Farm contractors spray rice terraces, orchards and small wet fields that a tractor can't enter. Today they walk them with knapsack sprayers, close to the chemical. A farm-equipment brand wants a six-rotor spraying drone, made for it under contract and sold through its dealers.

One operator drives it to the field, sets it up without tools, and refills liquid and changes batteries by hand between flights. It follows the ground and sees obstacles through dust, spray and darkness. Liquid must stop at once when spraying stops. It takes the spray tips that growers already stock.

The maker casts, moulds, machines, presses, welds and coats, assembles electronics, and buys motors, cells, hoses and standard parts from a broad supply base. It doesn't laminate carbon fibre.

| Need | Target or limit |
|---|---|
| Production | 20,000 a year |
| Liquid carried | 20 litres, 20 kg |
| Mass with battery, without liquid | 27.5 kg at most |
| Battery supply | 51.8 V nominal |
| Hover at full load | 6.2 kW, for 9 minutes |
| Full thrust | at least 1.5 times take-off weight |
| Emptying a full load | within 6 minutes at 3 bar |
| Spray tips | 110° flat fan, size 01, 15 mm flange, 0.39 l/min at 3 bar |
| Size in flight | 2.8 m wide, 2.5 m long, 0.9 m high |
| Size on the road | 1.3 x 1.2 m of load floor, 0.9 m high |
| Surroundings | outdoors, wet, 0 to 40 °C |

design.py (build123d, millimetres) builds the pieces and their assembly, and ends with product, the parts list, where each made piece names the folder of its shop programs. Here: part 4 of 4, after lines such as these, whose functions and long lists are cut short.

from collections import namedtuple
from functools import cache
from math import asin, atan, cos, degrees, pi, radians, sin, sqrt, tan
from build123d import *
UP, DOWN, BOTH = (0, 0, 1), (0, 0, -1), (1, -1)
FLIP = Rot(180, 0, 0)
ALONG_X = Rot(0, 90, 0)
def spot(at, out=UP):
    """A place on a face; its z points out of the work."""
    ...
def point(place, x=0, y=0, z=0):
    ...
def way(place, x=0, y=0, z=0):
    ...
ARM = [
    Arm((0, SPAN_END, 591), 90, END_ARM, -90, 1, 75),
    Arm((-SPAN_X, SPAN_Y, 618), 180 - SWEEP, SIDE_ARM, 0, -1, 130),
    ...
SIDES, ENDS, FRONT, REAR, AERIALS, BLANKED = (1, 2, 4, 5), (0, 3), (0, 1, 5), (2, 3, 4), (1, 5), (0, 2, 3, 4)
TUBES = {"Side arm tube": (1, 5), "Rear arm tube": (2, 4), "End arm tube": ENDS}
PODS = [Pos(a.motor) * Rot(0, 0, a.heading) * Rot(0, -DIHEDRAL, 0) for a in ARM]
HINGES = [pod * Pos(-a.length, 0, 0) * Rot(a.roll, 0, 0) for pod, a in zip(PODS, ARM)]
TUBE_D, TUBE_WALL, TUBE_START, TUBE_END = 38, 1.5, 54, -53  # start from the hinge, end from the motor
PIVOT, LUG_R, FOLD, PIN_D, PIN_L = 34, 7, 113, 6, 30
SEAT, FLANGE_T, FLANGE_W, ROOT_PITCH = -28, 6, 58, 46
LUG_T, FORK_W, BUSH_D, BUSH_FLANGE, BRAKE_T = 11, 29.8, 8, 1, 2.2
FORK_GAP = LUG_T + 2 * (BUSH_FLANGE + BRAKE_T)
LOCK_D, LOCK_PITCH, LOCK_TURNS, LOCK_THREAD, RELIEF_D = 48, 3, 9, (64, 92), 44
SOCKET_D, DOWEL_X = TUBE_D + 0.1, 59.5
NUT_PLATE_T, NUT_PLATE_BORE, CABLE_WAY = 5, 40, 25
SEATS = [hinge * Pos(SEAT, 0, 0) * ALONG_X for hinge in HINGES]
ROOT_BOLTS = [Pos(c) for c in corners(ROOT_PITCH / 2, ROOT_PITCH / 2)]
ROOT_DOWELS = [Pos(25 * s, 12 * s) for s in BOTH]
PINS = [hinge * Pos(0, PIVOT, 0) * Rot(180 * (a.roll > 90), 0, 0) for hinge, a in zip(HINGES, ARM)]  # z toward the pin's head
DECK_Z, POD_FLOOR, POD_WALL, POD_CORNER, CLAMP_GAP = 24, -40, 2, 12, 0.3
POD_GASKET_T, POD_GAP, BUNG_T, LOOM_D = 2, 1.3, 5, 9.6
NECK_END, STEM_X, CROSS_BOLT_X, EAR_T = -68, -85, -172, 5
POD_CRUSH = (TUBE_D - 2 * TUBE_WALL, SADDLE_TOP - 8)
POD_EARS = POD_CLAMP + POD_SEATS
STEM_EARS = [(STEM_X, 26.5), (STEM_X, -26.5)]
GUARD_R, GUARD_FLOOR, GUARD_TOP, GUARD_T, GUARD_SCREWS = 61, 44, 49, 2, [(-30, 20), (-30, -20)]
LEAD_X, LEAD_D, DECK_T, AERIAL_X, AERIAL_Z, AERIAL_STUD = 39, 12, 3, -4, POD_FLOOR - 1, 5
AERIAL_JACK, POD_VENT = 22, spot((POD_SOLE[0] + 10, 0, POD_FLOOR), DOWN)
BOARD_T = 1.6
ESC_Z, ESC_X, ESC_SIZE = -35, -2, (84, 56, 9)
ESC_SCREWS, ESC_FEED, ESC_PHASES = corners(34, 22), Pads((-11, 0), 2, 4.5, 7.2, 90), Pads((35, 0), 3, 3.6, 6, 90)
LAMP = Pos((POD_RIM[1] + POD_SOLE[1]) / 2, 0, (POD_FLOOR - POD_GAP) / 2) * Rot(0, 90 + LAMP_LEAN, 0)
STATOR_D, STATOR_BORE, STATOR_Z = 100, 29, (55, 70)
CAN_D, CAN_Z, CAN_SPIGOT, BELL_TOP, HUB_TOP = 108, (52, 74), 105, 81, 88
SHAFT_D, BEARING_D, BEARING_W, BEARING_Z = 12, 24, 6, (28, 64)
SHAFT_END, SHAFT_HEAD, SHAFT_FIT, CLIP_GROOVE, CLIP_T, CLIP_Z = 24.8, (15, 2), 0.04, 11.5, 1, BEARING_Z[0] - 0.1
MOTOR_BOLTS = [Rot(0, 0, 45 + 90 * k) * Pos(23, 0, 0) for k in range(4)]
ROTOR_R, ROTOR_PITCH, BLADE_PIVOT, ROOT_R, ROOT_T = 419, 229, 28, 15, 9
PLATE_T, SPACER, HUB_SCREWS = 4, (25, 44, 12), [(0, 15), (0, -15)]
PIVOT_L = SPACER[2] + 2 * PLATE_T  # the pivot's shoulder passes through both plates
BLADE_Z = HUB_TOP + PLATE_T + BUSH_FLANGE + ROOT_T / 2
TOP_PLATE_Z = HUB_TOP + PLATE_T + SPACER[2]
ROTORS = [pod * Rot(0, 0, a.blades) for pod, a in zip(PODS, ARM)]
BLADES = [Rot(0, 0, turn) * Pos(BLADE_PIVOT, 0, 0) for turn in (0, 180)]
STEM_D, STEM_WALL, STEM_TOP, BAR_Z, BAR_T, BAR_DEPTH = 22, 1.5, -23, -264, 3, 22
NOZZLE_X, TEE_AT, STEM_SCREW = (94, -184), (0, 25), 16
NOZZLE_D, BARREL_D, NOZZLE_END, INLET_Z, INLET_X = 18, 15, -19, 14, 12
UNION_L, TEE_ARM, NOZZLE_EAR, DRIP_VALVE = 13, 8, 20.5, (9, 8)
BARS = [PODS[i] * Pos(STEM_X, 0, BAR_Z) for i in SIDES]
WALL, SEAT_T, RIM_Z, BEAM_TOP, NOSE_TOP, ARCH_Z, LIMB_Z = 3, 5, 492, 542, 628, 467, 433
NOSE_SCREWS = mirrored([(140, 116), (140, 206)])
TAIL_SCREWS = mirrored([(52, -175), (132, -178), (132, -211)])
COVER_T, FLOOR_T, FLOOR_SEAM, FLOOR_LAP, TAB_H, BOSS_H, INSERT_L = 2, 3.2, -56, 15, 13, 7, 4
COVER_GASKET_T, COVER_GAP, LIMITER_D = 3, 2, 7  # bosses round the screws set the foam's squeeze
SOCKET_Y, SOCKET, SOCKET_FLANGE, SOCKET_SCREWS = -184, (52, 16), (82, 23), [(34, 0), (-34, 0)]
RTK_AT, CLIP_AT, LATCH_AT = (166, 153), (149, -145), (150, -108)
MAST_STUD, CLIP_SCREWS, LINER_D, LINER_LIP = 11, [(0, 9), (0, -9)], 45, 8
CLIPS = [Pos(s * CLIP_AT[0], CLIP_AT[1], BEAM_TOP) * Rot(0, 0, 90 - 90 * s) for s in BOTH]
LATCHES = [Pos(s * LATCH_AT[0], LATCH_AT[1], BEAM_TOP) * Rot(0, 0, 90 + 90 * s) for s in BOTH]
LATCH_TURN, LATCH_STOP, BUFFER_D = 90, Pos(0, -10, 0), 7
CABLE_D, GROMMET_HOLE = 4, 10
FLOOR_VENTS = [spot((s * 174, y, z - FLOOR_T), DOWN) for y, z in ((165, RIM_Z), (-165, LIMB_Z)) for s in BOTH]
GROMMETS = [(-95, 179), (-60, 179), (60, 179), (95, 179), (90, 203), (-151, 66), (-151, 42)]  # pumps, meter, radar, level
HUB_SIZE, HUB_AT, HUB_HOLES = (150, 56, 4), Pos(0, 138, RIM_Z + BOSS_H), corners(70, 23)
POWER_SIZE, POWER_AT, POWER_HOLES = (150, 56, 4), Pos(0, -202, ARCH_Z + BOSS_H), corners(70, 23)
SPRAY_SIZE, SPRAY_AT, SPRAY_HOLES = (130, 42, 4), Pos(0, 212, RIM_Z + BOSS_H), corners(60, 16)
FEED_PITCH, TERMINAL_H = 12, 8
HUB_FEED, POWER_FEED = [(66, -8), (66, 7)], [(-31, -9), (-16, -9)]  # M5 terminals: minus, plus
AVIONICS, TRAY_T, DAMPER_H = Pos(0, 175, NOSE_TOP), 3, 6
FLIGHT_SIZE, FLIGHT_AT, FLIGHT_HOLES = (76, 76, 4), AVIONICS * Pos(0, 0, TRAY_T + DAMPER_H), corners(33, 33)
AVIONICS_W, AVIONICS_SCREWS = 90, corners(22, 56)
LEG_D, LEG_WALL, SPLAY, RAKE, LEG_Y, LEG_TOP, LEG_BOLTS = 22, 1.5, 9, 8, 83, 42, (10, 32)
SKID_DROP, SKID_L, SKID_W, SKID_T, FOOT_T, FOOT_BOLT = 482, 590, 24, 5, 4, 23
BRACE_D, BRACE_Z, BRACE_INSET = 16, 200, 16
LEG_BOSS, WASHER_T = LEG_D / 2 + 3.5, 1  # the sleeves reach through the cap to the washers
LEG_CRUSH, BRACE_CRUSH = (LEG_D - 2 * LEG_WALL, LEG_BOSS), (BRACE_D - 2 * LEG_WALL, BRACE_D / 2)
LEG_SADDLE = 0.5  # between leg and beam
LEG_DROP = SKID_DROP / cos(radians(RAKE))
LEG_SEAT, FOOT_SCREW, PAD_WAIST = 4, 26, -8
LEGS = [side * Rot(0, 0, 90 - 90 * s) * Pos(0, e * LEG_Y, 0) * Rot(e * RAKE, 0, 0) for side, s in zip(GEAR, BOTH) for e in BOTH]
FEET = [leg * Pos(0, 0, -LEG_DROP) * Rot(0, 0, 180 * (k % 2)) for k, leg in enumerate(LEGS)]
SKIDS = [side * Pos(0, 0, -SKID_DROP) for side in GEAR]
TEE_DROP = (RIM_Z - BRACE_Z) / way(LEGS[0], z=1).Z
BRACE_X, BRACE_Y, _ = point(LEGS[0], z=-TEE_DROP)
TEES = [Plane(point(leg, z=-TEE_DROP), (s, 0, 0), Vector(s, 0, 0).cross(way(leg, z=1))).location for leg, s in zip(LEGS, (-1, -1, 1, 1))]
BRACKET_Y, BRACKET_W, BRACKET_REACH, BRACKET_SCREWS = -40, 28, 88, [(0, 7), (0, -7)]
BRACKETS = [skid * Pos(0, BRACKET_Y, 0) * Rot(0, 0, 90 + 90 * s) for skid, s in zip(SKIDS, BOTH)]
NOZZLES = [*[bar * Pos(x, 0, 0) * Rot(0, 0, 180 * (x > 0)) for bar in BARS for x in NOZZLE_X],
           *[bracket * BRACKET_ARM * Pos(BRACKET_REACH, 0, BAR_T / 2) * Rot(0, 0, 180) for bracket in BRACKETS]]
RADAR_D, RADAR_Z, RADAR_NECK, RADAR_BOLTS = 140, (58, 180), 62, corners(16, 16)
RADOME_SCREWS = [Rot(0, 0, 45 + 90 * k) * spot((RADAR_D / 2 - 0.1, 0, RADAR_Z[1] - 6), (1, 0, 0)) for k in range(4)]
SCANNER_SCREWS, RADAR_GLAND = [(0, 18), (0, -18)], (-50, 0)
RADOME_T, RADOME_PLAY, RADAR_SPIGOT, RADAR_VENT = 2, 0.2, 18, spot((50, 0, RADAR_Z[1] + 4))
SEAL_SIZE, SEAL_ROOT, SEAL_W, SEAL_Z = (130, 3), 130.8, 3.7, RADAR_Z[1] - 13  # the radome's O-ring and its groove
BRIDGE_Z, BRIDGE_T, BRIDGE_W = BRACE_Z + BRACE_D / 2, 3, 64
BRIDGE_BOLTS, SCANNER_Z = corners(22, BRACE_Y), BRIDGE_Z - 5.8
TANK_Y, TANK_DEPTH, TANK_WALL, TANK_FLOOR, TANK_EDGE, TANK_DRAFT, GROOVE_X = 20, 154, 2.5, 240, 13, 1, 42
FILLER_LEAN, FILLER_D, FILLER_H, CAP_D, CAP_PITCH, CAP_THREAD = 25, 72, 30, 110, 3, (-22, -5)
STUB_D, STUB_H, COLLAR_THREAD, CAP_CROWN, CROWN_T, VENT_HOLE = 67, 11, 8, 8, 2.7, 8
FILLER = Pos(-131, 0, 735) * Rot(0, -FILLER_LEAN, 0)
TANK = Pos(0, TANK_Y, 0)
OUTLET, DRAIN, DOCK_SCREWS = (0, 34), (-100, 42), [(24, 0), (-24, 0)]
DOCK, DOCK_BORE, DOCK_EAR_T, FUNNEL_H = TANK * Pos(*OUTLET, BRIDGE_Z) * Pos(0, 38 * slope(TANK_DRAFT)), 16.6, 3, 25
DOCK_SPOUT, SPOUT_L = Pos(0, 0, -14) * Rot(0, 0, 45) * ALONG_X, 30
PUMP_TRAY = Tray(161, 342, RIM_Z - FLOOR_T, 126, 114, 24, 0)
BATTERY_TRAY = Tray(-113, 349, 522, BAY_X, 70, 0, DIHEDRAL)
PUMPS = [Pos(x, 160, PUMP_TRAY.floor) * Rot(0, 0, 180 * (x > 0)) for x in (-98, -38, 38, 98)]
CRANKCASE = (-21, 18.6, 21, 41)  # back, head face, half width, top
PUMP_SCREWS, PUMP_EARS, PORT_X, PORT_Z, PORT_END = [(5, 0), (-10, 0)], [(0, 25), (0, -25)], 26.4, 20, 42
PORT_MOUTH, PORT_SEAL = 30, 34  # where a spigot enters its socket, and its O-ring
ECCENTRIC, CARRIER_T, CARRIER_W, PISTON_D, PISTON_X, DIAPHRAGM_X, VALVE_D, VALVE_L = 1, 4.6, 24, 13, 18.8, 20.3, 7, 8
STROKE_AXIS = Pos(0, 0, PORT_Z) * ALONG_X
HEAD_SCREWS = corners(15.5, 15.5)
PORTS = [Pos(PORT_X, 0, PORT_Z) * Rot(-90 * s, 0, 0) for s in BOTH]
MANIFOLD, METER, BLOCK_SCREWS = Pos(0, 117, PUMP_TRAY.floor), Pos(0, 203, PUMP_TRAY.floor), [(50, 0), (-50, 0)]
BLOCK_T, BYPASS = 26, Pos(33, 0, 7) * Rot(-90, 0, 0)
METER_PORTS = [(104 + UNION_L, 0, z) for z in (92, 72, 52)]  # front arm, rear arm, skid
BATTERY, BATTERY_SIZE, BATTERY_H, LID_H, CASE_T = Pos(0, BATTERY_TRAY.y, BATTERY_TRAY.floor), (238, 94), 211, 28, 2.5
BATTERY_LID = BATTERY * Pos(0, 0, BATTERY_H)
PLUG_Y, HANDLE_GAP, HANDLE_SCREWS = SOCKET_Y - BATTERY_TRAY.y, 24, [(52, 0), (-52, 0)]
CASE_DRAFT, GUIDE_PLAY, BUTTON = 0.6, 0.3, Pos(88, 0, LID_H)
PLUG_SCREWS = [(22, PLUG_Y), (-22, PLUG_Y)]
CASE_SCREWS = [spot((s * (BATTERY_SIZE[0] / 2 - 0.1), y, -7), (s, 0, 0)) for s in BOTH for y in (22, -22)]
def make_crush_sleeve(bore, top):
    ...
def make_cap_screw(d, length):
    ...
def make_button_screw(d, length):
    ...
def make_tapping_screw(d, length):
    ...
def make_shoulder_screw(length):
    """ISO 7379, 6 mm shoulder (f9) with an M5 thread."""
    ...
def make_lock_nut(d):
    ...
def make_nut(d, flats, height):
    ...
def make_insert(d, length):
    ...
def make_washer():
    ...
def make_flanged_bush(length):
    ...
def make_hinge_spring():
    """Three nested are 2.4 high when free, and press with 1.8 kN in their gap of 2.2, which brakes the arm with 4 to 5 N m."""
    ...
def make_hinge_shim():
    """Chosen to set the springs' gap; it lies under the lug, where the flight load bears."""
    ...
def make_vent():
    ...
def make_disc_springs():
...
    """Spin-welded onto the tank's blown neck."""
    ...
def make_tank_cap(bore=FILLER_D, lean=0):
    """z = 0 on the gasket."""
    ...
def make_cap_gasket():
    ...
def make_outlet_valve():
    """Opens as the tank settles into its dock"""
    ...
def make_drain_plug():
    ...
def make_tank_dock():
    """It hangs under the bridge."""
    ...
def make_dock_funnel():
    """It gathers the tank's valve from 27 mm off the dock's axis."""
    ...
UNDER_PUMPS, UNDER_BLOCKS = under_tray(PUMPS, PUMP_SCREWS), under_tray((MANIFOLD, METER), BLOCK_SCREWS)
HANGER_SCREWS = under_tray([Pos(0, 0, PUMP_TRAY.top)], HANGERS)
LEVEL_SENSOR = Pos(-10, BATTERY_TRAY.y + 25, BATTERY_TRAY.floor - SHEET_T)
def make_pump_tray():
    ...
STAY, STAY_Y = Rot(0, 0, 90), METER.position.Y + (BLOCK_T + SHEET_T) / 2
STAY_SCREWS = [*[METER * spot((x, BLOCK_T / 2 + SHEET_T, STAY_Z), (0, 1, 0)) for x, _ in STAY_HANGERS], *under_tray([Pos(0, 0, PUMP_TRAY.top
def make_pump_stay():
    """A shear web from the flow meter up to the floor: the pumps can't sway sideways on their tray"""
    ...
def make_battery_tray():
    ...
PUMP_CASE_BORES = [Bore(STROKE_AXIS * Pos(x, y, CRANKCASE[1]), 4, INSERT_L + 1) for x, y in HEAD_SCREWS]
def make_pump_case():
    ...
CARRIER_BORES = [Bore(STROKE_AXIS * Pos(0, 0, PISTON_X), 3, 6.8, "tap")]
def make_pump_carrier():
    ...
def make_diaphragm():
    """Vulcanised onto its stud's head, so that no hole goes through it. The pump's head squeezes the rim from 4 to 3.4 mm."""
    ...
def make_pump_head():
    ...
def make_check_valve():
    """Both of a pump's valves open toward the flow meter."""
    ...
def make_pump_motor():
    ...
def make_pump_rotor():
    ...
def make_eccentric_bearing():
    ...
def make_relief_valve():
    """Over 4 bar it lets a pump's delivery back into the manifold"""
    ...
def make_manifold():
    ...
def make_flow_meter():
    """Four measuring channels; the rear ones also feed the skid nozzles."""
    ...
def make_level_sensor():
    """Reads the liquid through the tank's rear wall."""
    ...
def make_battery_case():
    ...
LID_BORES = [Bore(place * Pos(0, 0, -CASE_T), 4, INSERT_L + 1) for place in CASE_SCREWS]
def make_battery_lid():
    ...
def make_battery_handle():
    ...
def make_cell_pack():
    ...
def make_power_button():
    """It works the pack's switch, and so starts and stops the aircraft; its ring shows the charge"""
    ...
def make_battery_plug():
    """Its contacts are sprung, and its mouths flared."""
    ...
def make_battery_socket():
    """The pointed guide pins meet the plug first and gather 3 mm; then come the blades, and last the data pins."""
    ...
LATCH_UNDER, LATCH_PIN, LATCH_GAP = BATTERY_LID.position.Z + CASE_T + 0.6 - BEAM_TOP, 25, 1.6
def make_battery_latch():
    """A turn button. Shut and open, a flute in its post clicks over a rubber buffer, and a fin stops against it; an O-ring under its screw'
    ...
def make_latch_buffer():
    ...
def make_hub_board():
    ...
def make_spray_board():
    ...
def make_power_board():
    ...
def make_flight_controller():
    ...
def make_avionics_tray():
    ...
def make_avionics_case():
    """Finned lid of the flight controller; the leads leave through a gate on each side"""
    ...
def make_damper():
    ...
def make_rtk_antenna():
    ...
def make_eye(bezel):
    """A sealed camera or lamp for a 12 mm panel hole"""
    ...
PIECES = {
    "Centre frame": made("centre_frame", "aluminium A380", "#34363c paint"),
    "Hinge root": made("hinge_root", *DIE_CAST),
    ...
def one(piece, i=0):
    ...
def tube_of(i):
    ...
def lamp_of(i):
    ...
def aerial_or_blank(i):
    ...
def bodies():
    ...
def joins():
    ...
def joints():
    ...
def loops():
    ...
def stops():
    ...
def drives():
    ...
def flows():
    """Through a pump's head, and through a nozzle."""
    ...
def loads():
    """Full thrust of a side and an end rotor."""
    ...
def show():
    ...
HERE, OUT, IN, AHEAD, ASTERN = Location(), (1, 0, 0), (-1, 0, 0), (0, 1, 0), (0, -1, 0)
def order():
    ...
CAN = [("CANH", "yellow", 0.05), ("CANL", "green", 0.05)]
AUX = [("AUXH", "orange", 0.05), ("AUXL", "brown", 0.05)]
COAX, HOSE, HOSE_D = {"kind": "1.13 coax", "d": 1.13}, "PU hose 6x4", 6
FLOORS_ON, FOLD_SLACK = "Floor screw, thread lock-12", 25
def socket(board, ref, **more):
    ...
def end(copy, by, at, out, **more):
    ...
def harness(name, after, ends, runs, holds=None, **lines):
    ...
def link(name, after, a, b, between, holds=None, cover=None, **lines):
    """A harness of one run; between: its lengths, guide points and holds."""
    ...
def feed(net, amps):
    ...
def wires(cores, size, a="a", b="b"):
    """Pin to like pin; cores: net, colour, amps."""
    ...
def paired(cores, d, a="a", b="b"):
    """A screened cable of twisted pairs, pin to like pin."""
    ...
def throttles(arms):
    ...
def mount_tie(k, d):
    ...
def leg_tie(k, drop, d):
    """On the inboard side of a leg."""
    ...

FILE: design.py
def arm_harnesses(i):
    pod, seat, n, esc = PODS[i], SEATS[i], i + 1, one("Speed controller", i)
    board, k = ("Hub board-1", FRONT.index(i)) if i in FRONT else ("Power board-1", REAR.index(i))
    s = 1 if ARM[i].motor[0] > 0 else -1
    # the fork's place and direction, the lengths from the two plugs to it, and the way on to the grommet
    if i in ENDS:
        fork, along, power, can, onward = ((0, 175, 560), (0, 1, 0.6), 51, 65, [90]) if i in FRONT else ((0, -236, 510), (0, -1, -0.5), 44, 60, [22])
    elif i in FRONT:
        fork, along, power, can, onward = (s * 85, 155, 562), (s, 0, 0.8), 57, 70 + 5 * s, [110]
    else:
        fork, along, power, can, onward = (s * 98, -200, 510), (s, 0.4, -0.5), 59, 52, [105, (s * 130, -184, 490), (s * 158, -176, 470)]
    own = "each reaches its own socket"
    ends = {"power": socket(board, k + 2, keyed=own), "can": socket(board, k + 5, keyed=own), "esc": socket(esc, 1), "esc can": socket(esc, 2)}
    holds = {"fork": {"at": fork, "along": along}, "seal": {"by": one("Arm grommet", i), "at": point(seat, z=-SEAT_T / 2), "along": way(seat, z=1)},
             "pod": {"by": one("Tube bung", i), "at": point(pod, TUBE_END + BUNG_T / 2), "along": way(pod, 1)}}
    runs = [["power", power, "fork"], {"via": ["fork", *onward, "seal", ARM[i].length + FOLD_SLACK, point(pod, CROSS_BOLT_X, 11), "pod"], "cover": "braid"},
            ["can", can, "fork"], ["pod", 100, point(pod, -24, 18, 0), point(pod, 4, 16, 10), "esc"],
            ["pod", 130, point(pod, -20, 16, -10), point(pod, 8, 8, -6), point(pod, 0, -14, -2), "esc can"]]
    cables = [paired([*CAN, (f"THROTTLE{n}>THROTTLE", "violet", 0.01), ("GND>SIGNAL_GND", "black", 0.01)], 3, "can", "esc can")]
    if i in AERIALS:
        ends |= {"aerial": end(aerial_or_blank(i), "U.FL", point(pod, AERIAL_X, 0, AERIAL_Z + AERIAL_JACK), way(pod, z=1), exit=way(pod, y=-1)),
                 "radio": socket("Flight controller-1", 4 + (s < 0), exit=ASTERN)}
        runs += [["pod", 75, point(pod, -20, -18, 0), "aerial"], ["radio", 185, (s * 70, 185, 638), (s * 72, 170, 600), (s * 60, 158, 560), "fork"]]
        cables += [COAX | {"from": "radio", "to": "aerial"}]
    leads = end(one("Motor stator", i), "lead", point(pod, LEAD_X, 0, STATOR_Z[0] - 5), way(pod, z=-1), row=way(pod, y=1), pitch=3.8)
    deck = {"by": one("Motor grommet", i), "at": point(pod, LEAD_X, 0, DECK_Z - DECK_T / 2), "along": way(pod, z=-1)}
    phases = wires([(f"PHASE_{p}", "black", 22) for p in "UVW"], "AWG14")
    lamp = end(lamp_of(i), "lead", point(pod * LAMP, z=-2), way(pod * LAMP, z=-1), row=way(pod, y=1))
    return [harness(f"Arm {n}", one("Hinge nut", i), ends, runs, holds, wires=wires(feed(f"ARM{k + 1}_V>VBAT", 20)[::-1], "AWG12", "power", "esc"), cables=cables),
            link(f"Motor {n}", one("Hinge nut", i), leads, socket(esc, 3, fitted_in_place=True), [28, "deck", 100, point(pod, 15, 10, 8)], {"deck": deck}, wires=phases),
            link(f"Arm lamp {n}", one("Pod gasket", i), lamp, socket(esc, 4), [50, point(pod, 36, 20, -14)], wires=wires([("+12V", "red", 0.05), ("LAMP_RETURN", "black", 0.05)], "AWG28"))]


def body_harnesses():
    hub, power, flight, spray = (f"{board}-1" for board in ("Hub board", "Power board", "Flight controller", "Spray board"))
    still_open, avionics = "Socket screw, thread lock-2", "@avionics"
    tabs = [end("Battery socket-1", "solder", (x, SOCKET_Y, BEAM_TOP - 8), DOWN, row=OUT, pitch=FEED_PITCH) for x in (-12, 12)]
    pack = end("Cell pack-1", "lead", point(BATTERY, 0, -5, 190), UP, row=OUT, pitch=FEED_PITCH)
    plug = end("Battery plug-1", "solder", point(BATTERY_LID, 0, PLUG_Y + SOCKET[1] / 2, 13), AHEAD, row=OUT, pitch=FEED_PITCH)
    data = [*AUX, ("PRESENT", "white", 0.01)]
    bms = [end("Cell pack-1", f"JST GH {pins}", point(BATTERY, x, 0, 190), UP, row=OUT) for pins, x in ((3, -50), (4, 50))]
    pins = [end("Battery plug-1", "solder", point(BATTERY_LID, 0, PLUG_Y + SOCKET[1] / 2, 21), AHEAD, row=OUT, pitch=2.5),
            end("Battery socket-1", "solder", (0, SOCKET_Y - 6, BEAM_TOP - 8), DOWN, row=OUT, pitch=2.5)]
    sense, video, either = ("VSENSE", "white", 0.01), ("VIDEO", "blue", 0.01), "pin to like pin: it fits either way round"

    def beam(s, z, aft, fore):
        """Through a side beam; aft and fore: the lengths and guide points beyond its two ties."""
        return [*aft, (s * 125, -183, 515), (s * 148, -155, z), "aft", 76, "fore", fore[0], (s * 149, 90, z), (s * 135, 125, z + 10), fore[1]]

    def lugs(board, place, terminals, out):
        tops = {str(pin): point(place, *at, BOARD_T + TERMINAL_H) for pin, at in enumerate(terminals, 1)}
        return end(board, "ring M5", (tops["1"] + tops["2"]) / 2, out, pins=tops, row=UP, after=FLOORS_ON)

    def eye(copy, place):
        return end(copy, "lead", point(place, z=-14), way(place, z=-1), row=way(place, 1))

    out = [link("Pack", "Cell pack-1", pack, plug, [80], wires=wires(2 * feed("VBAT", 62)[::-1], "AWG6")),
           link("Button", "Cell pack-1", eye("Power button-1", BATTERY_LID * BUTTON), bms[1], [70],
                wires=wires([(net, colour, 0.02) for net, colour in (("KEY", "white"), ("GND", "black"), ("CHARGE_LOW", "red"), ("CHARGE_GOOD", "green"))], "AWG28")),
           link("Pack data", "Cell pack-1", pins[0], bms[0], [105], cover="twisted", wires=wires(data, "AWG26")),
           link("Socket data", still_open, pins[1], socket(power, 9, after=FLOORS_ON), [66], cover="twisted", wires=wires([*AUX, ("PRESENT>GND", "white", 0.01)], "AWG26")),
           link("Rear feed", still_open, tabs[0], lugs(power, POWER_AT, POWER_FEED, AHEAD), [59], wires=wires(feed("VBAT", 60)[::-1], "AWG8")),
           link("Front feed", still_open, tabs[1], lugs(hub, HUB_AT, HUB_FEED, OUT), beam(1, 510, (282, (40, -183, 511)), (170, (110, 137, 512))),
                {"aft": mount_tie(0, 12.4), "fore": mount_tie(1, 12.4)}, wires=wires(feed("VBAT", 64)[::-1], "AWG8")),
           link("Trunk", still_open, socket(power, 8, after=FLOORS_ON), socket(hub, 8, after=FLOORS_ON), beam(-1, 528, (250, (-70, -182, 512)), (195, (-85, 130, 528))),
                {"aft": mount_tie(2, 4.2), "fore": mount_tie(3, 4.2)}, cables=[paired([*CAN, *AUX, ("GND", "black", 0.05), sense, *throttles(REAR)], 4.2)]),
           link("Spray link", FLOORS_ON, socket(hub, 10, keyed=either), socket(spray, 1, keyed=either), [75, (14, 178, 540)], cover="twisted",
                wires=wires([*feed("SPRAY_V>VBAT", 4), *AUX], "AWG18")),
           link("Camera", FLOORS_ON, eye("Camera-1", CAMERA), socket(hub, 11), [125, (-10, 232, 528), (-14, 190, 540)], cover="twisted", wires=wires([*feed("+12V_OUT", 0.1), video], "AWG26")),
           harness("Headlamps", FLOORS_ON, {"hub": socket(hub, 12), "right": eye("Headlamp-1", HEADLAMPS[0]), "left": eye("Headlamp-2", HEADLAMPS[1])},
                   [["hub", 50, "fork", 149, (40, 205, 556), "right"], ["fork", 95, "left"]], {"fork": {"at": (-27, 180, 548), "along": AHEAD}},
                   wires=[[net, f"hub.{first + k}", f"{lamp}.{k + 1}", f"AWG26 {colour} silicone", 0.25]
                          for lamp, first in (("right", 1), ("left", 4)) for k, (net, colour) in enumerate((("+12V_OUT", "red"), ("LAMP_RETURN", "black")))]),
           link("Avionics", avionics, socket(hub, 9), socket(flight, 1), [205, (-70, 128, 570), (-88, 165, 618), (-70, 175, 640)], cover="twisted",
                wires=wires([*feed("+12V", 0.5), *CAN, sense, ("LAMPS", "grey", 0.01), video], "AWG26")),
           link("Standby", avionics, socket(hub, 13), socket(flight, 6), [205, (70, 128, 570), (88, 165, 618), (70, 175, 640)], cover="twisted",
                wires=wires([*AUX, ("GND", "black", 0.05), *throttles(range(6))], "AWG28"))]
    for k, s in enumerate(BOTH):
        aerial = end(one("RTK antenna", k), "lead", point(MASTS[k], z=-MAST_STUD), DOWN)
        tape = {"by": "tape", "on": "Centre frame-1", "at": (s * 132, RTK_AT[1], NOSE_TOP - WALL - 0.7), "along": OUT}
        out += [link(f"RTK {k + 1}", avionics, aerial, socket(flight, k + 2, exit=AHEAD), [58, "tape", 120, (s * 70, 166, 641)], {"tape": tape}, cables=[COAX | {"from": "a", "to": "b"}])]
    return out


def payload_harnesses():
    """Each unit's cable comes up through a grommet in the floor to the spray board."""
    def cable(name, k, lead, cores, size, between, holds=None):
        seal = {"seal": {"by": one("Grommet", k), "at": (*GROMMETS[k], RIM_Z - FLOOR_T / 2), "along": UP}}
        line = {"kind": f"{len(cores)}x{size} cable", "d": CABLE_D, "from": "a", "to": "b", "cores": [[net, str(pin), str(pin), *rest] for pin, (net, *rest) in enumerate(cores, 1)]}
        plug = socket("Spray board-1", k + 2, fitted_in_place=True, keyed="cut to reach its own socket")
        return link(name, "Hanger screw, thread lock-4", lead, plug, between, seal | (holds or {}), cables=[line])

    out = []
    for k, (pump, (outside, inside)) in enumerate(zip(PUMPS, ((140, 95), (150, 85), (150, 85), (140, 95)))):
        x, y, z = pump.position
        lead = end(one("Pump motor", k), "lead", (x, y - 18, z + 56), ASTERN)
        cores = [*feed(f"PUMP{k + 1}_V", 0.8), (f"PWM{k + 1}", "white", 0.01), (f"TACHO{k + 1}", "blue", 0.01)]
        out += [cable(f"Pump {k + 1}", k, lead, cores, 0.25, [outside, (x, 120, 422), (x, 140, 456), (GROMMETS[k][0], 172, 470), "seal", inside])]
    meter, radar = end("Flow meter-1", "lead", point(METER, 90, 0, 104), UP), end("Radar motor-1", "lead", (-13, 0, 165), IN)
    radar_holds = {"gland": {"by": "Radar gland-1", "at": (*RADAR_GLAND, RADAR_Z[1] + 9), "along": UP}, "low": leg_tie(3, 215, CABLE_D), "high": leg_tie(3, 115, CABLE_D),
                   **{name: {"tie": "Brace-1", "at": (x, BRACE_Y, BRIDGE_Z + CABLE_D / 2 + 0.2), "along": IN} for name, x in (("inner", -80), ("outer", -165))}}
    radar_run = [57, (-38, 0, 162), "gland", 170, (-52, 25, 222), "inner", 86, "outer", 95, (-198, 122, 224), "low", 101, "high", 140, "seal",
                 225, (-150, 100, 513), (-120, 160, 525), (-85, 205, 535)]
    gauge = end("Level sensor-1", "lead", point(LEVEL_SENSOR, -13, 0, -4), IN)
    gauge_run = [182, (-125, -85, 337), (-141, -84, 355), "strap", 178, (-154, -55, 440), (-152, 15, 460), "seal", 365, (-148, 75, 515), (-135, 150, 545), (-40, 195, 562), (35, 198, 545)]
    return out + [cable("Flow meter", 4, meter, [*feed("+12V", 0.2), *AUX], 0.14, [46, "seal", 145, (45, 220, 540)]),
                  cable("Radar", 5, radar, [*feed("+12V_RADAR", 1), *AUX], 0.14, radar_run, radar_holds),
                  cable("Level", 6, gauge, [*feed("+12V", 0.01), ("LEVEL", "white", 0.01)], 0.14, gauge_run, {"strap": {"tie": "Battery tray-1", "at": (-137, -83, 400), "along": UP}})]


def hoses():
    def hose(name, a, b, between, holds=None, kind=f"black {HOSE}", d=HOSE_D):
        return link(name, "Radome screw, nylon patch-4", a, b, between, holds, cables=[{"kind": kind, "d": d, "from": "a", "to": "b"}])

    def port(s, k):
        x, y, z = METER_PORTS[k]
        return end("Flow meter-1", "fitting", point(METER, s * x, y, z), (s, 0, 0))

    def nozzle(k):
        return end(one("Hose union", k), "fitting", point(NOZZLES[k] * NOZZLE_INLET, z=UNION_L), way(NOZZLES[k], 1))

    dock = end("Tank dock-1", "fitting", point(DOCK * DOCK_SPOUT, z=SPOUT_L), way(DOCK_SPOUT, z=1))
    out = [hose("Suction hose", dock, end("Manifold-1", "fitting", point(MANIFOLD, z=-20), DOWN), [175, (50, 106, 230)], kind="black PU hose 10x8", d=10)]
    for k, i in enumerate(SIDES):
        pod, s, tee = PODS[i], 1 if ARM[i].motor[0] > 0 else -1, BARS[k] * Pos(*TEE_AT, INLET_Z)
        under = pod * Rot(s * (30 if i in FRONT else -30), 0, 0) * Pos(0, 0, -(TUBE_D + HOSE_D) / 2 - 0.2)  # on the side away from the fold
        holds = {name: {"tie": tube_of(i), "at": point(under, x), "along": way(pod, 1)} for name, x in (("inner", -485), ("outer", -213))}
        run = [392, (s * 190, 212, 470), point(under, -580, 0, -25)]
        if i in REAR:
            holds |= {"floor": mount_tie(4 + (s < 0), HOSE_D), "tray": mount_tie(8 + (s < 0), HOSE_D)}
            run = [222, (s * 146, 170, 425), "floor", 148, "tray", 322, (s * 175, -195, 412), point(under, -570, 0, -18)]
        run += ["inner", 273, "outer", 320, point(pod, -135, 24, -38), point(pod, -72, 28, -80), point(pod, -60, 26, -140)]
        out += [hose(f"Arm hose {k + 1}", port(s, int(i in REAR)), end(one("Hose tee", k), "fitting", point(tee, z=TEE_ARM + UNION_L), way(tee, z=1)), run, holds)]
        out += [hose(f"{name} nozzle hose {k + 1}", end(one("Hose tee", k), "fitting", point(tee, e * (TEE_ARM + UNION_L)), way(tee, e)), nozzle(2 * k + (e < 0)), between)
                for name, e, between in (("Outer", 1, [58]), ("Inner", -1, [147, point(tee, -105, -14, 14)]))]
    for k, s in enumerate(BOTH):
        run = [240, (s * 160, 170, 404), (s * 162, 95, 455), "floor", 520, (s * 172, -32, 440), (s * 222, -40, 265), (s * 246, -40, 160), (s * 235, -40, 95)]
        out += [hose(f"Skid hose {k + 1}", port(s, 2), nozzle(8 + k), run, {"floor": mount_tie(6 + k, HOSE_D)}, f"yellow {HOSE}")]
    return out


def harnesses():
    return [item for i in range(6) for item in arm_harnesses(i)] + body_harnesses() + payload_harnesses() + hoses()


def copies(piece, places, within=(Location(),)):
    return [place * inner * piece for place in places for inner in within]


def level(z, points=((0, 0),), turn=Location()):
    return [Pos(x, y, z) * turn for x, y in points]


def some(places, numbers):
    return [places[i] for i in numbers]


def mouths(bores):
    return [bore.place for bore in bores]


if __name__ == "__main__":
    ccw, cw = ([i for i, a in enumerate(ARM) if a.spin == s] for s in BOTH)
    cap_seat, socket_seat = TANK * FILLER * Pos(0, 0, FILLER_H + 1.7), Pos(0, SOCKET_Y, BEAM_TOP)
    lens, lamp, pivot = make_lamp_lens(), make_arm_lamp(), [(0, PIVOT)]
    pivots = [(BLADE_PIVOT, 0), (-BLADE_PIVOT, 0)]
    foot_bolts = [(0, FOOT_BOLT), (0, -FOOT_BOLT)]
    soles = [foot * SOLE for foot in FEET]
    board_screws = [board * screw for board, holes in ((HUB_AT, HUB_HOLES), (SPRAY_AT, SPRAY_HOLES), (POWER_AT, POWER_HOLES)) for screw in level(BOARD_T, holes)]
    assembly = Compound(children=[
        Location() * make_centre_frame(),  # Centre frame-1
        *copies(make_dowel(6), SEATS, [dowel * Pos(0, 0, -3) for dowel in ROOT_DOWELS]),  # Root dowel
        *copies(make_hinge_root(), HINGES),  # Hinge root
        *copies(make_nut_plate(), SEATS, level(-SEAT_T - NUT_PLATE_T)),  # Nut plate
        *copies(make_cap_screw(5, 16), SEATS, [bolt * Pos(0, 0, FLANGE_T) for bolt in ROOT_BOLTS]),  # Root screw, thread lock
        *copies(make_shoulder_screw(PIN_L), PINS, level(PIN_L / 2)),  # Hinge pin
        *copies(make_lock_nut(5), PINS, level(-PIN_L / 2, turn=FLIP)),  # Hinge nut
        *copies(make_hinge_spring(), PINS, [Pos(0, 0, FORK_GAP / 2 - BRAKE_T + 0.7 * k) for k in range(3)]),  # Hinge spring
        *copies(make_hinge_shim(), PINS, level(-FORK_GAP / 2)),  # Hinge shim
        *copies(make_flanged_bush(5), HINGES, level(LUG_T / 2, pivot) + level(-LUG_T / 2, pivot, FLIP)),  # Hinge bush
        *copies(make_hinge_knuckle(), HINGES),  # Hinge knuckle
        *copies(make_dowel(6), HINGES, level(RELIEF_D / 2 - 6, [(DOWEL_X, 0)])),  # Knuckle dowel
        *copies(make_lock_sleeve(), HINGES, [ALONG_X]),  # Lock sleeve
        *copies(make_arm_tube(TUBES["Side arm tube"]), some(PODS, TUBES["Side arm tube"])),  # Side arm tube
        *copies(make_arm_tube(TUBES["Rear arm tube"]), some(PODS, TUBES["Rear arm tube"])),  # Rear arm tube
        *copies(make_arm_tube(TUBES["End arm tube"]), some(PODS, TUBES["End arm tube"])),  # End arm tube
        *copies(make_tube_bung(), PODS, [Pos(TUBE_END, 0, 0) * ALONG_X]),  # Tube bung
        *copies(make_motor_mount(), PODS),  # Motor mount
        *copies(make_crush_sleeve(*POD_CRUSH), PODS, [Pos(CROSS_BOLT_X, 0, 0)]),  # Pod crush sleeve
        *copies(make_cap_screw(4, 55), PODS, level(-TUBE_D / 2, [(CROSS_BOLT_X, 0)], FLIP)),  # Cross bolt, thread lock
        *copies(make_pod_housing(), PODS),  # Pod housing
        *copies(make_pod_gasket(), PODS, level(-POD_GAP)),  # Pod gasket
        *copies(make_vent(), [pod * POD_VENT for pod in PODS] + FLOOR_VENTS + [RADAR_VENT]),  # Vent
        *copies(make_cap_screw(4, 12), PODS, level(-POD_GAP - EAR_T, POD_EARS, FLIP)),  # Pod screw, thread lock
        *copies(lens, some(PODS, FRONT), [LAMP]),  # Front lamp lens
        *copies(lens, some(PODS, REAR), [LAMP]),  # Rear lamp lens
        *copies(lamp, some(PODS, FRONT), [LAMP]),  # Front lamp
        *copies(lamp, some(PODS, REAR), [LAMP]),  # Rear lamp
        *copies(make_lamp_bezel(), PODS, [LAMP]),  # Lamp bezel
        *copies(make_speed_controller(), PODS, level(ESC_Z, [(ESC_X, 0)])),  # Speed controller
        *copies(make_thermal_pad(), PODS),  # Thermal pad
        *copies(make_button_screw(3, 6), PODS, level(ESC_Z + BOARD_T, [(ESC_X + x, y) for x, y in ESC_SCREWS])),  # Controller screw, thread lock
        *copies(make_rod_antenna(), some(PODS, AERIALS), level(AERIAL_Z, [(AERIAL_X, 0)])),  # Rod antenna
        *copies(make_button_screw(5, 6), some(PODS, BLANKED), level(AERIAL_Z, [(AERIAL_X, 0)], FLIP)),  # Blanking screw, thread sealant
        *copies(make_grommet(LEAD_D, DECK_T, 8), PODS, level(DECK_Z, [(LEAD_X, 0)])),  # Motor grommet
        *copies(make_motor_guard(), PODS),  # Motor guard
        *copies(make_button_screw(3, 8), PODS, level(DECK_Z + GUARD_T, GUARD_SCREWS)),  # Guard screw, thread lock
        *copies(make_motor_base(), PODS),  # Motor base
        *copies(make_button_screw(4, 8), PODS, [Pos(0, 0, DECK_Z - DECK_T) * bolt * FLIP for bolt in MOTOR_BOLTS]),  # Motor screw, thread lock
        *copies(make_stator(), PODS),  # Motor stator
        *copies(make_bearing_outer(), PODS, [Pos(0, 0, z) for z in BEARING_Z]),  # Bearing outer ring
        *copies(make_bearing_inner(), PODS, [Pos(0, 0, z) for z in BEARING_Z]),  # Bearing inner ring
        *copies(make_magnet_ring(), ROTORS),  # Magnet rotor
        *copies(make_rotor_bell(), ROTORS),  # Rotor bell
        *copies(make_motor_shaft(), ROTORS),  # Motor shaft
        *copies(make_shaft_clip(), ROTORS, level(CLIP_Z - CLIP_T)),  # Circlip
        *copies(make_blade_plate(), ROTORS, level(HUB_TOP) + level(TOP_PLATE_Z)),  # Clamp plate
        *copies(make_blade_spacer(), ROTORS, level(HUB_TOP + PLATE_T)),  # Clamp spacer
        *copies(make_cap_screw(5, 30), ROTORS, level(TOP_PLATE_Z + PLATE_T, HUB_SCREWS)),  # Hub screw, thread lock
        *copies(make_blade(1), some(ROTORS, ccw), [Pos(0, 0, BLADE_Z) * blade for blade in BLADES]),  # Propeller blade CCW
        *copies(make_blade(-1), some(ROTORS, cw), [Pos(0, 0, BLADE_Z) * blade for blade in BLADES]),  # Propeller blade CW
        *copies(make_flanged_bush(4), ROTORS, level(BLADE_Z + ROOT_T / 2, pivots) + level(BLADE_Z - ROOT_T / 2, pivots, FLIP)),  # Blade bush
        *copies(make_disc_springs(), ROTORS, level(TOP_PLATE_Z - 0.5, pivots)),  # Pivot spring
        *copies(make_shoulder_screw(PIVOT_L), ROTORS, level(TOP_PLATE_Z + PLATE_T, pivots)),  # Pivot screw
        *copies(make_washer(), ROTORS, level(HUB_TOP, pivots, FLIP)),  # Pivot washer
        *copies(make_nut(5, 8, 4.7), ROTORS, level(HUB_TOP - WASHER_T, pivots, FLIP)),  # Pivot nut, thread lock
        *copies(make_stem_clamp(), some(PODS, SIDES)),  # Stem clamp
        *copies(make_cap_screw(4, 12), some(PODS, SIDES), level(-CLAMP_GAP - EAR_T, STEM_EARS, FLIP)),  # Stem clamp screw, thread lock
        *copies(make_stem(), BARS),  # Nozzle stem
        *copies(make_tapping_screw(3.5, 9.5), BARS, [place * Pos(0, 0, 3.1) for place in mouths(STEM_BORES)]),  # Stem screw, thread lock
        *copies(make_nozzle_bar(), BARS),  # Nozzle bar
        *copies(make_hose_tee(), BARS, level(0, [TEE_AT])),  # Hose tee
        *copies(make_bleed_valve(), BARS, level(0, [TEE_AT])),  # Bleed valve
        *copies(make_nozzle_body(), NOZZLES),  # Nozzle body
        *copies(make_drip_valve(), NOZZLES),  # Anti-drip valve
        *copies(make_hose_union(), NOZZLES, [NOZZLE_INLET]),  # Hose union
        *copies(make_tapping_screw(2.9, 9.5), NOZZLES, level(-BAR_T, [(NOZZLE_EAR, 0)], FLIP)),  # Nozzle screw
        *copies(make_tip_gasket(), NOZZLES, level(NOZZLE_END - 1.6)),  # Strainer gasket
        *copies(make_spray_tip(), NOZZLES, level(NOZZLE_END - 3.6)),  # Spray tip
        *copies(make_nozzle_cap(), NOZZLES),  # Nozzle cap
        *copies(make_leg(), LEGS),  # Leg
        *copies(make_leg_cap(), LEGS),  # Leg cap
        *copies(make_washer(), LEGS, [Pos(LEG_BOSS, 0, z) * ALONG_X for z in LEG_BOLTS]),  # Leg washer
        *copies(make_cap_screw(5, 35), LEGS, [Pos(LEG_BOSS + WASHER_T, 0, z) * ALONG_X for z in LEG_BOLTS]),  # Leg bolt, thread lock
        *copies(make_crush_sleeve(*LEG_CRUSH), LEGS, [Pos(0, 0, z) * ALONG_X for z in LEG_BOLTS]),  # Leg crush sleeve
        *copies(make_nut_bar(), LEGS, [Pos(-(LEG_D + NUT_PLATE_T) / 2 - LEG_SADDLE - WALL, 0, 0)]),  # Nut bar
        *copies(make_brace_tee(), TEES),  # Brace tee
        *copies(make_tapping_screw(4.2, 9.5), LEGS, [Pos(x, 0, z) * ALONG_X for x, z in ((14, -TEE_DROP), (14.3, FOOT_SCREW - LEG_DROP))]),  # Leg screw, thread lock
        *copies(make_brace(), level(BRACE_Z, [(0, BRACE_Y), (0, -BRACE_Y)])),  # Brace
        *copies(make_foot(), FEET),  # Skid socket
        *copies(make_button_screw(4, 16), soles, level(-SKID_T, foot_bolts, FLIP)),  # Skid bolt
        *copies(make_lock_nut(4), soles, level(FOOT_T, foot_bolts)),  # Skid nut
        *copies(make_skid(), SKIDS),  # Skid
        *copies(make_skid_pad(), SKIDS, SKID_ENDS[:1]),  # Skid pad
        *copies(make_skid_heel(), SKIDS, SKID_ENDS[1:]),  # Skid heel
        *copies(make_nozzle_bracket(), BRACKETS),  # Nozzle bracket
        *copies(make_button_screw(4, 16), BRACKETS, level(-SKID_T, BRACKET_SCREWS, FLIP)),  # Bracket bolt
        *copies(make_lock_nut(4), BRACKETS, level(BAR_T, BRACKET_SCREWS)),  # Bracket nut
        Pos(0, 0, BRIDGE_Z) * make_radar_bridge(),  # Radar bridge-1
        *copies(make_crush_sleeve(*BRACE_CRUSH), level(BRACE_Z, BRIDGE_BOLTS)),  # Brace crush sleeve
        *copies(make_cap_screw(4, 25), level(BRIDGE_Z + BRIDGE_T, BRIDGE_BOLTS)),  # Bridge bolt
        *copies(make_lock_nut(4), level(BRIDGE_Z - BRACE_D, BRIDGE_BOLTS, FLIP)),  # Bridge nut
        Location() * make_radar_base(),  # Radar base-1
        *copies(make_button_screw(4, 8), level(BRIDGE_Z + BRIDGE_T, RADAR_BOLTS)),  # Radar screw, thread lock
        Location() * make_scanner_drive(),  # Radar motor-1
        Location() * make_scanner_antenna(),  # Radar antenna-1
        *copies(make_button_screw(3, 8), level(SCANNER_Z - 3, SCANNER_SCREWS, FLIP)),  # Radar motor screw, thread lock
        Pos(0, 0, SEAL_Z) * make_o_ring(*SEAL_SIZE),  # Radome O-ring-1
        Location() * make_radome(),  # Radome-1
        *copies(make_button_screw(3, 6), RADOME_SCREWS, level(0.05)),  # Radome screw, nylon patch
        Pos(*RADAR_GLAND, RADAR_Z[1] + 4) * make_cable_gland(),  # Radar gland-1
        DOCK * make_tank_dock(),  # Tank dock-1
        DOCK * Pos(0, 0, BRIDGE_T) * make_dock_funnel(),  # Dock funnel-1
        *copies(make_tapping_screw(4.2, 16), [DOCK], level(-DOCK_EAR_T, DOCK_SCREWS, FLIP)),  # Dock screw
        TANK * make_tank(),  # Tank-1
        TANK * FILLER * make_filler_collar(),  # Filler collar-1
        cap_seat * make_tank_cap(),  # Tank cap-1
        cap_seat * make_cap_gasket(),  # Cap gasket-1
        cap_seat * Pos(0, 0, CAP_CROWN) * make_grommet(VENT_HOLE, CROWN_T, 4),  # Cap vent-1
        TANK * TANK_PORTS[0] * make_outlet_valve(),  # Outlet valve-1
        TANK * TANK_PORTS[1] * make_drain_plug(),  # Drain cock-1
        Location() * make_nose_floor(),  # Nose floor-1
        Location() * make_tail_floor(),  # Tail floor-1
        *copies(make_button_screw(3, 8), NOSE_TABS + TAIL_TABS),  # Floor screw, thread lock
        *copies(make_grommet(GROMMET_HOLE, FLOOR_T, CABLE_D), level(RIM_Z, GROMMETS)),  # Grommet
        *copies(make_grommet(CABLE_WAY, SEAT_T, LOOM_D), SEATS),  # Arm grommet
        *copies(make_tie_mount(), TIE_MOUNTS),  # Tie mount
        HUB_AT * make_hub_board(),  # Hub board-1
        SPRAY_AT * make_spray_board(),  # Spray board-1
        POWER_AT * make_power_board(),  # Power board-1
        *copies(make_button_screw(3, 6), board_screws),  # Board screw, thread lock
        Pos(0, PUMP_TRAY.y, 0) * make_pump_tray(),  # Pump tray-1
        *copies(make_button_screw(4, 10), HANGER_SCREWS),  # Hanger screw, thread lock
        STAY * make_pump_stay(),  # Pump stay-1
        *copies(make_button_screw(4, 10), STAY_SCREWS),  # Stay screw, nylon patch
        *copies(make_pump_case(), PUMPS),  # Pump case

        *copies(make_insert(3, INSERT_L), PUMPS, mouths(PUMP_CASE_BORES)),  # Pump insert
        *copies(make_pump_carrier(), PUMPS),  # Pump carrier
        *copies(make_diaphragm(), PUMPS, [STROKE_AXIS * Pos(0, 0, DIAPHRAGM_X)]),  # Diaphragm
        *copies(make_button_screw(3, 6), PUMPS, mouths(CARRIER_BORES)),  # Diaphragm stud
        *copies(make_pump_head(), PUMPS),  # Pump head
        *copies(make_button_screw(3, 12), PUMPS, [STROKE_AXIS * screw for screw in level(PORT_X, HEAD_SCREWS)]),  # Pump head screw, nylon patch
        *copies(make_check_valve(), PUMPS, PORTS),  # Check valve
        *copies(make_o_ring(10, 1.5), [spot(point(pump * PORTS[0]), side) for pump in PUMPS for side in (AHEAD, ASTERN)], level(PORT_SEAL)),  # Port O-ring
        *copies(make_relief_valve(), PUMPS, [BYPASS]),  # Relief valve
        *copies(make_pump_motor(), PUMPS),  # Pump motor
        *copies(make_pump_rotor(), PUMPS),  # Pump motor rotor
        *copies(make_eccentric_bearing(), PUMPS, level(PORT_Z - 2.5, [(0, ECCENTRIC)])),  # Eccentric bearing
        *copies(make_tapping_screw(2.9, 9.5), PUMPS, level(CRANKCASE[3] + 2, PUMP_EARS)),  # Pump motor screw
        *copies(make_tapping_screw(3.5, 13), UNDER_PUMPS),  # Pump screw
        MANIFOLD * make_manifold(),  # Manifold-1
        METER * make_flow_meter(),  # Flow meter-1
        *copies(make_button_screw(4, 10), UNDER_BLOCKS),  # Block screw, nylon patch
        Pos(0, BATTERY_TRAY.y, 0) * make_battery_tray(),  # Battery tray-1
        *copies(make_button_screw(4, 8), STRAP_BOLTS),  # Strap screw, thread lock
        LEVEL_SENSOR * make_level_sensor(),  # Level sensor-1
        socket_seat * make_battery_socket(),  # Battery socket-1
        *copies(make_button_screw(4, 12), [socket_seat], level(COVER_GAP + 3, SOCKET_SCREWS)),  # Socket screw, thread lock
        BATTERY * make_battery_case(),  # Battery case-1
        BATTERY * make_cell_pack(),  # Cell pack-1
        BATTERY_LID * make_battery_lid(),  # Battery lid-1
        *copies(make_insert(3, INSERT_L), [BATTERY_LID], mouths(LID_BORES)),  # Lid insert
        *copies(make_button_screw(3, 6), [BATTERY_LID], [place * Pos(0, 0, 0.05) for place in CASE_SCREWS]),  # Case screw, nylon patch
        BATTERY_LID * make_battery_plug(),  # Battery plug-1
        *copies(make_button_screw(3, 8), [BATTERY_LID], level(LID_H, PLUG_SCREWS)),  # Plug screw, nylon patch
        BATTERY_LID * BUTTON * make_power_button(),  # Power button-1
        BATTERY_LID * Pos(0, 0, LID_H) * make_battery_handle(),  # Battery handle-1
        *copies(make_tapping_screw(4.2, 16), [BATTERY_LID], level(LID_H - CASE_T, HANDLE_SCREWS, FLIP)),  # Handle screw
        *copies(make_battery_latch(), LATCHES),  # Battery latch
        *copies(make_dowel(12), LATCHES, [LATCH_STOP * Pos(0, 0, -5)]),  # Latch pin
        *copies(make_latch_buffer(), LATCHES, [LATCH_STOP]),  # Latch buffer
        *copies(make_o_ring(PIN_D, 2), LATCHES, level(LATCH_PIN - LATCH_GAP / 2)),  # Latch O-ring
        *copies(make_shoulder_screw(LATCH_PIN), LATCHES, level(LATCH_PIN)),  # Latch screw, thread lock
        *copies(make_arm_clip(), CLIPS),  # Arm cradle
        *copies(make_cradle_liner(), CLIPS, [Plane.XZ.location * Pos(folded_tube())]),  # Cradle liner
        *copies(make_button_screw(4, 10), CLIPS, level(4, CLIP_SCREWS)),  # Cradle screw, thread lock
        AVIONICS * make_avionics_tray(),  # Avionics tray-1
        *copies(make_damper(), [AVIONICS], level(TRAY_T, FLIGHT_HOLES)),  # Damper
        FLIGHT_AT * make_flight_controller(),  # Flight controller-1
        *copies(make_button_screw(3, 6), [FLIGHT_AT], level(BOARD_T, FLIGHT_HOLES)),  # Flight controller screw, nylon patch
        AVIONICS * Pos(0, 0, TRAY_T) * make_avionics_case(),  # Avionics case-1
        *copies(make_button_screw(3, 12), [AVIONICS], level(TRAY_T + 3, AVIONICS_SCREWS)),  # Avionics screw, thread lock
        *copies(make_rtk_antenna(), MASTS),  # RTK antenna
        CAMERA * make_eye(22),  # Camera-1
        *copies(make_eye(30), HEADLAMPS),  # Headlamp
        *copies(make_nut(12, 18, 6), [*[hole * Pos(0, 0, -WALL) for hole in PANEL_HOLES], BATTERY_LID * BUTTON * Pos(0, 0, -CASE_T)], [FLIP]),  # Panel nut, thread lock
        Pos(0, 0, NOSE_TOP) * make_nose_gasket(),  # Nose gasket-1
        Pos(0, 0, BEAM_TOP) * make_tail_gasket(),  # Tail gasket-1
        Location() * make_nose_cover(),  # Nose cover-1
        Location() * make_tail_cover(),  # Tail cover-1
        *copies(make_button_screw(3, 10), level(NOSE_TOP, NOSE_SCREWS) + level(BEAM_TOP, TAIL_SCREWS), level(COVER_GAP + COVER_T)),  # Cover screw, nylon patch
    ])

    product = {
        "name": "Agricultural spraying hexacopter drone",
        "yearly": 20000,
        "pieces": PIECES,
        "bodies": bodies(),
        "joins": joins(),
        "joints": joints(),
        "loops": loops(),
        "stops": stops(),
        "drives": drives(),
        "tools": [{"on": "Tank-1", "at": [0, TANK_Y, TANK_FLOOR], "payload_kg": 20}],
        "balances": True,
        "harnesses": harnesses(),
        "order": order(),
        "show": show(),
        "carries": [{"on": ["Tank-1"], "newtons": 196}],
        "spec": {"grams": 27500, "volts": 51.8, "watts": 6200, "run_hours": 0.15, "use": "outdoor, wet", "celsius": [0, 40], "rpm": 2450, "flows": flows(), "loads": loads()},
    }
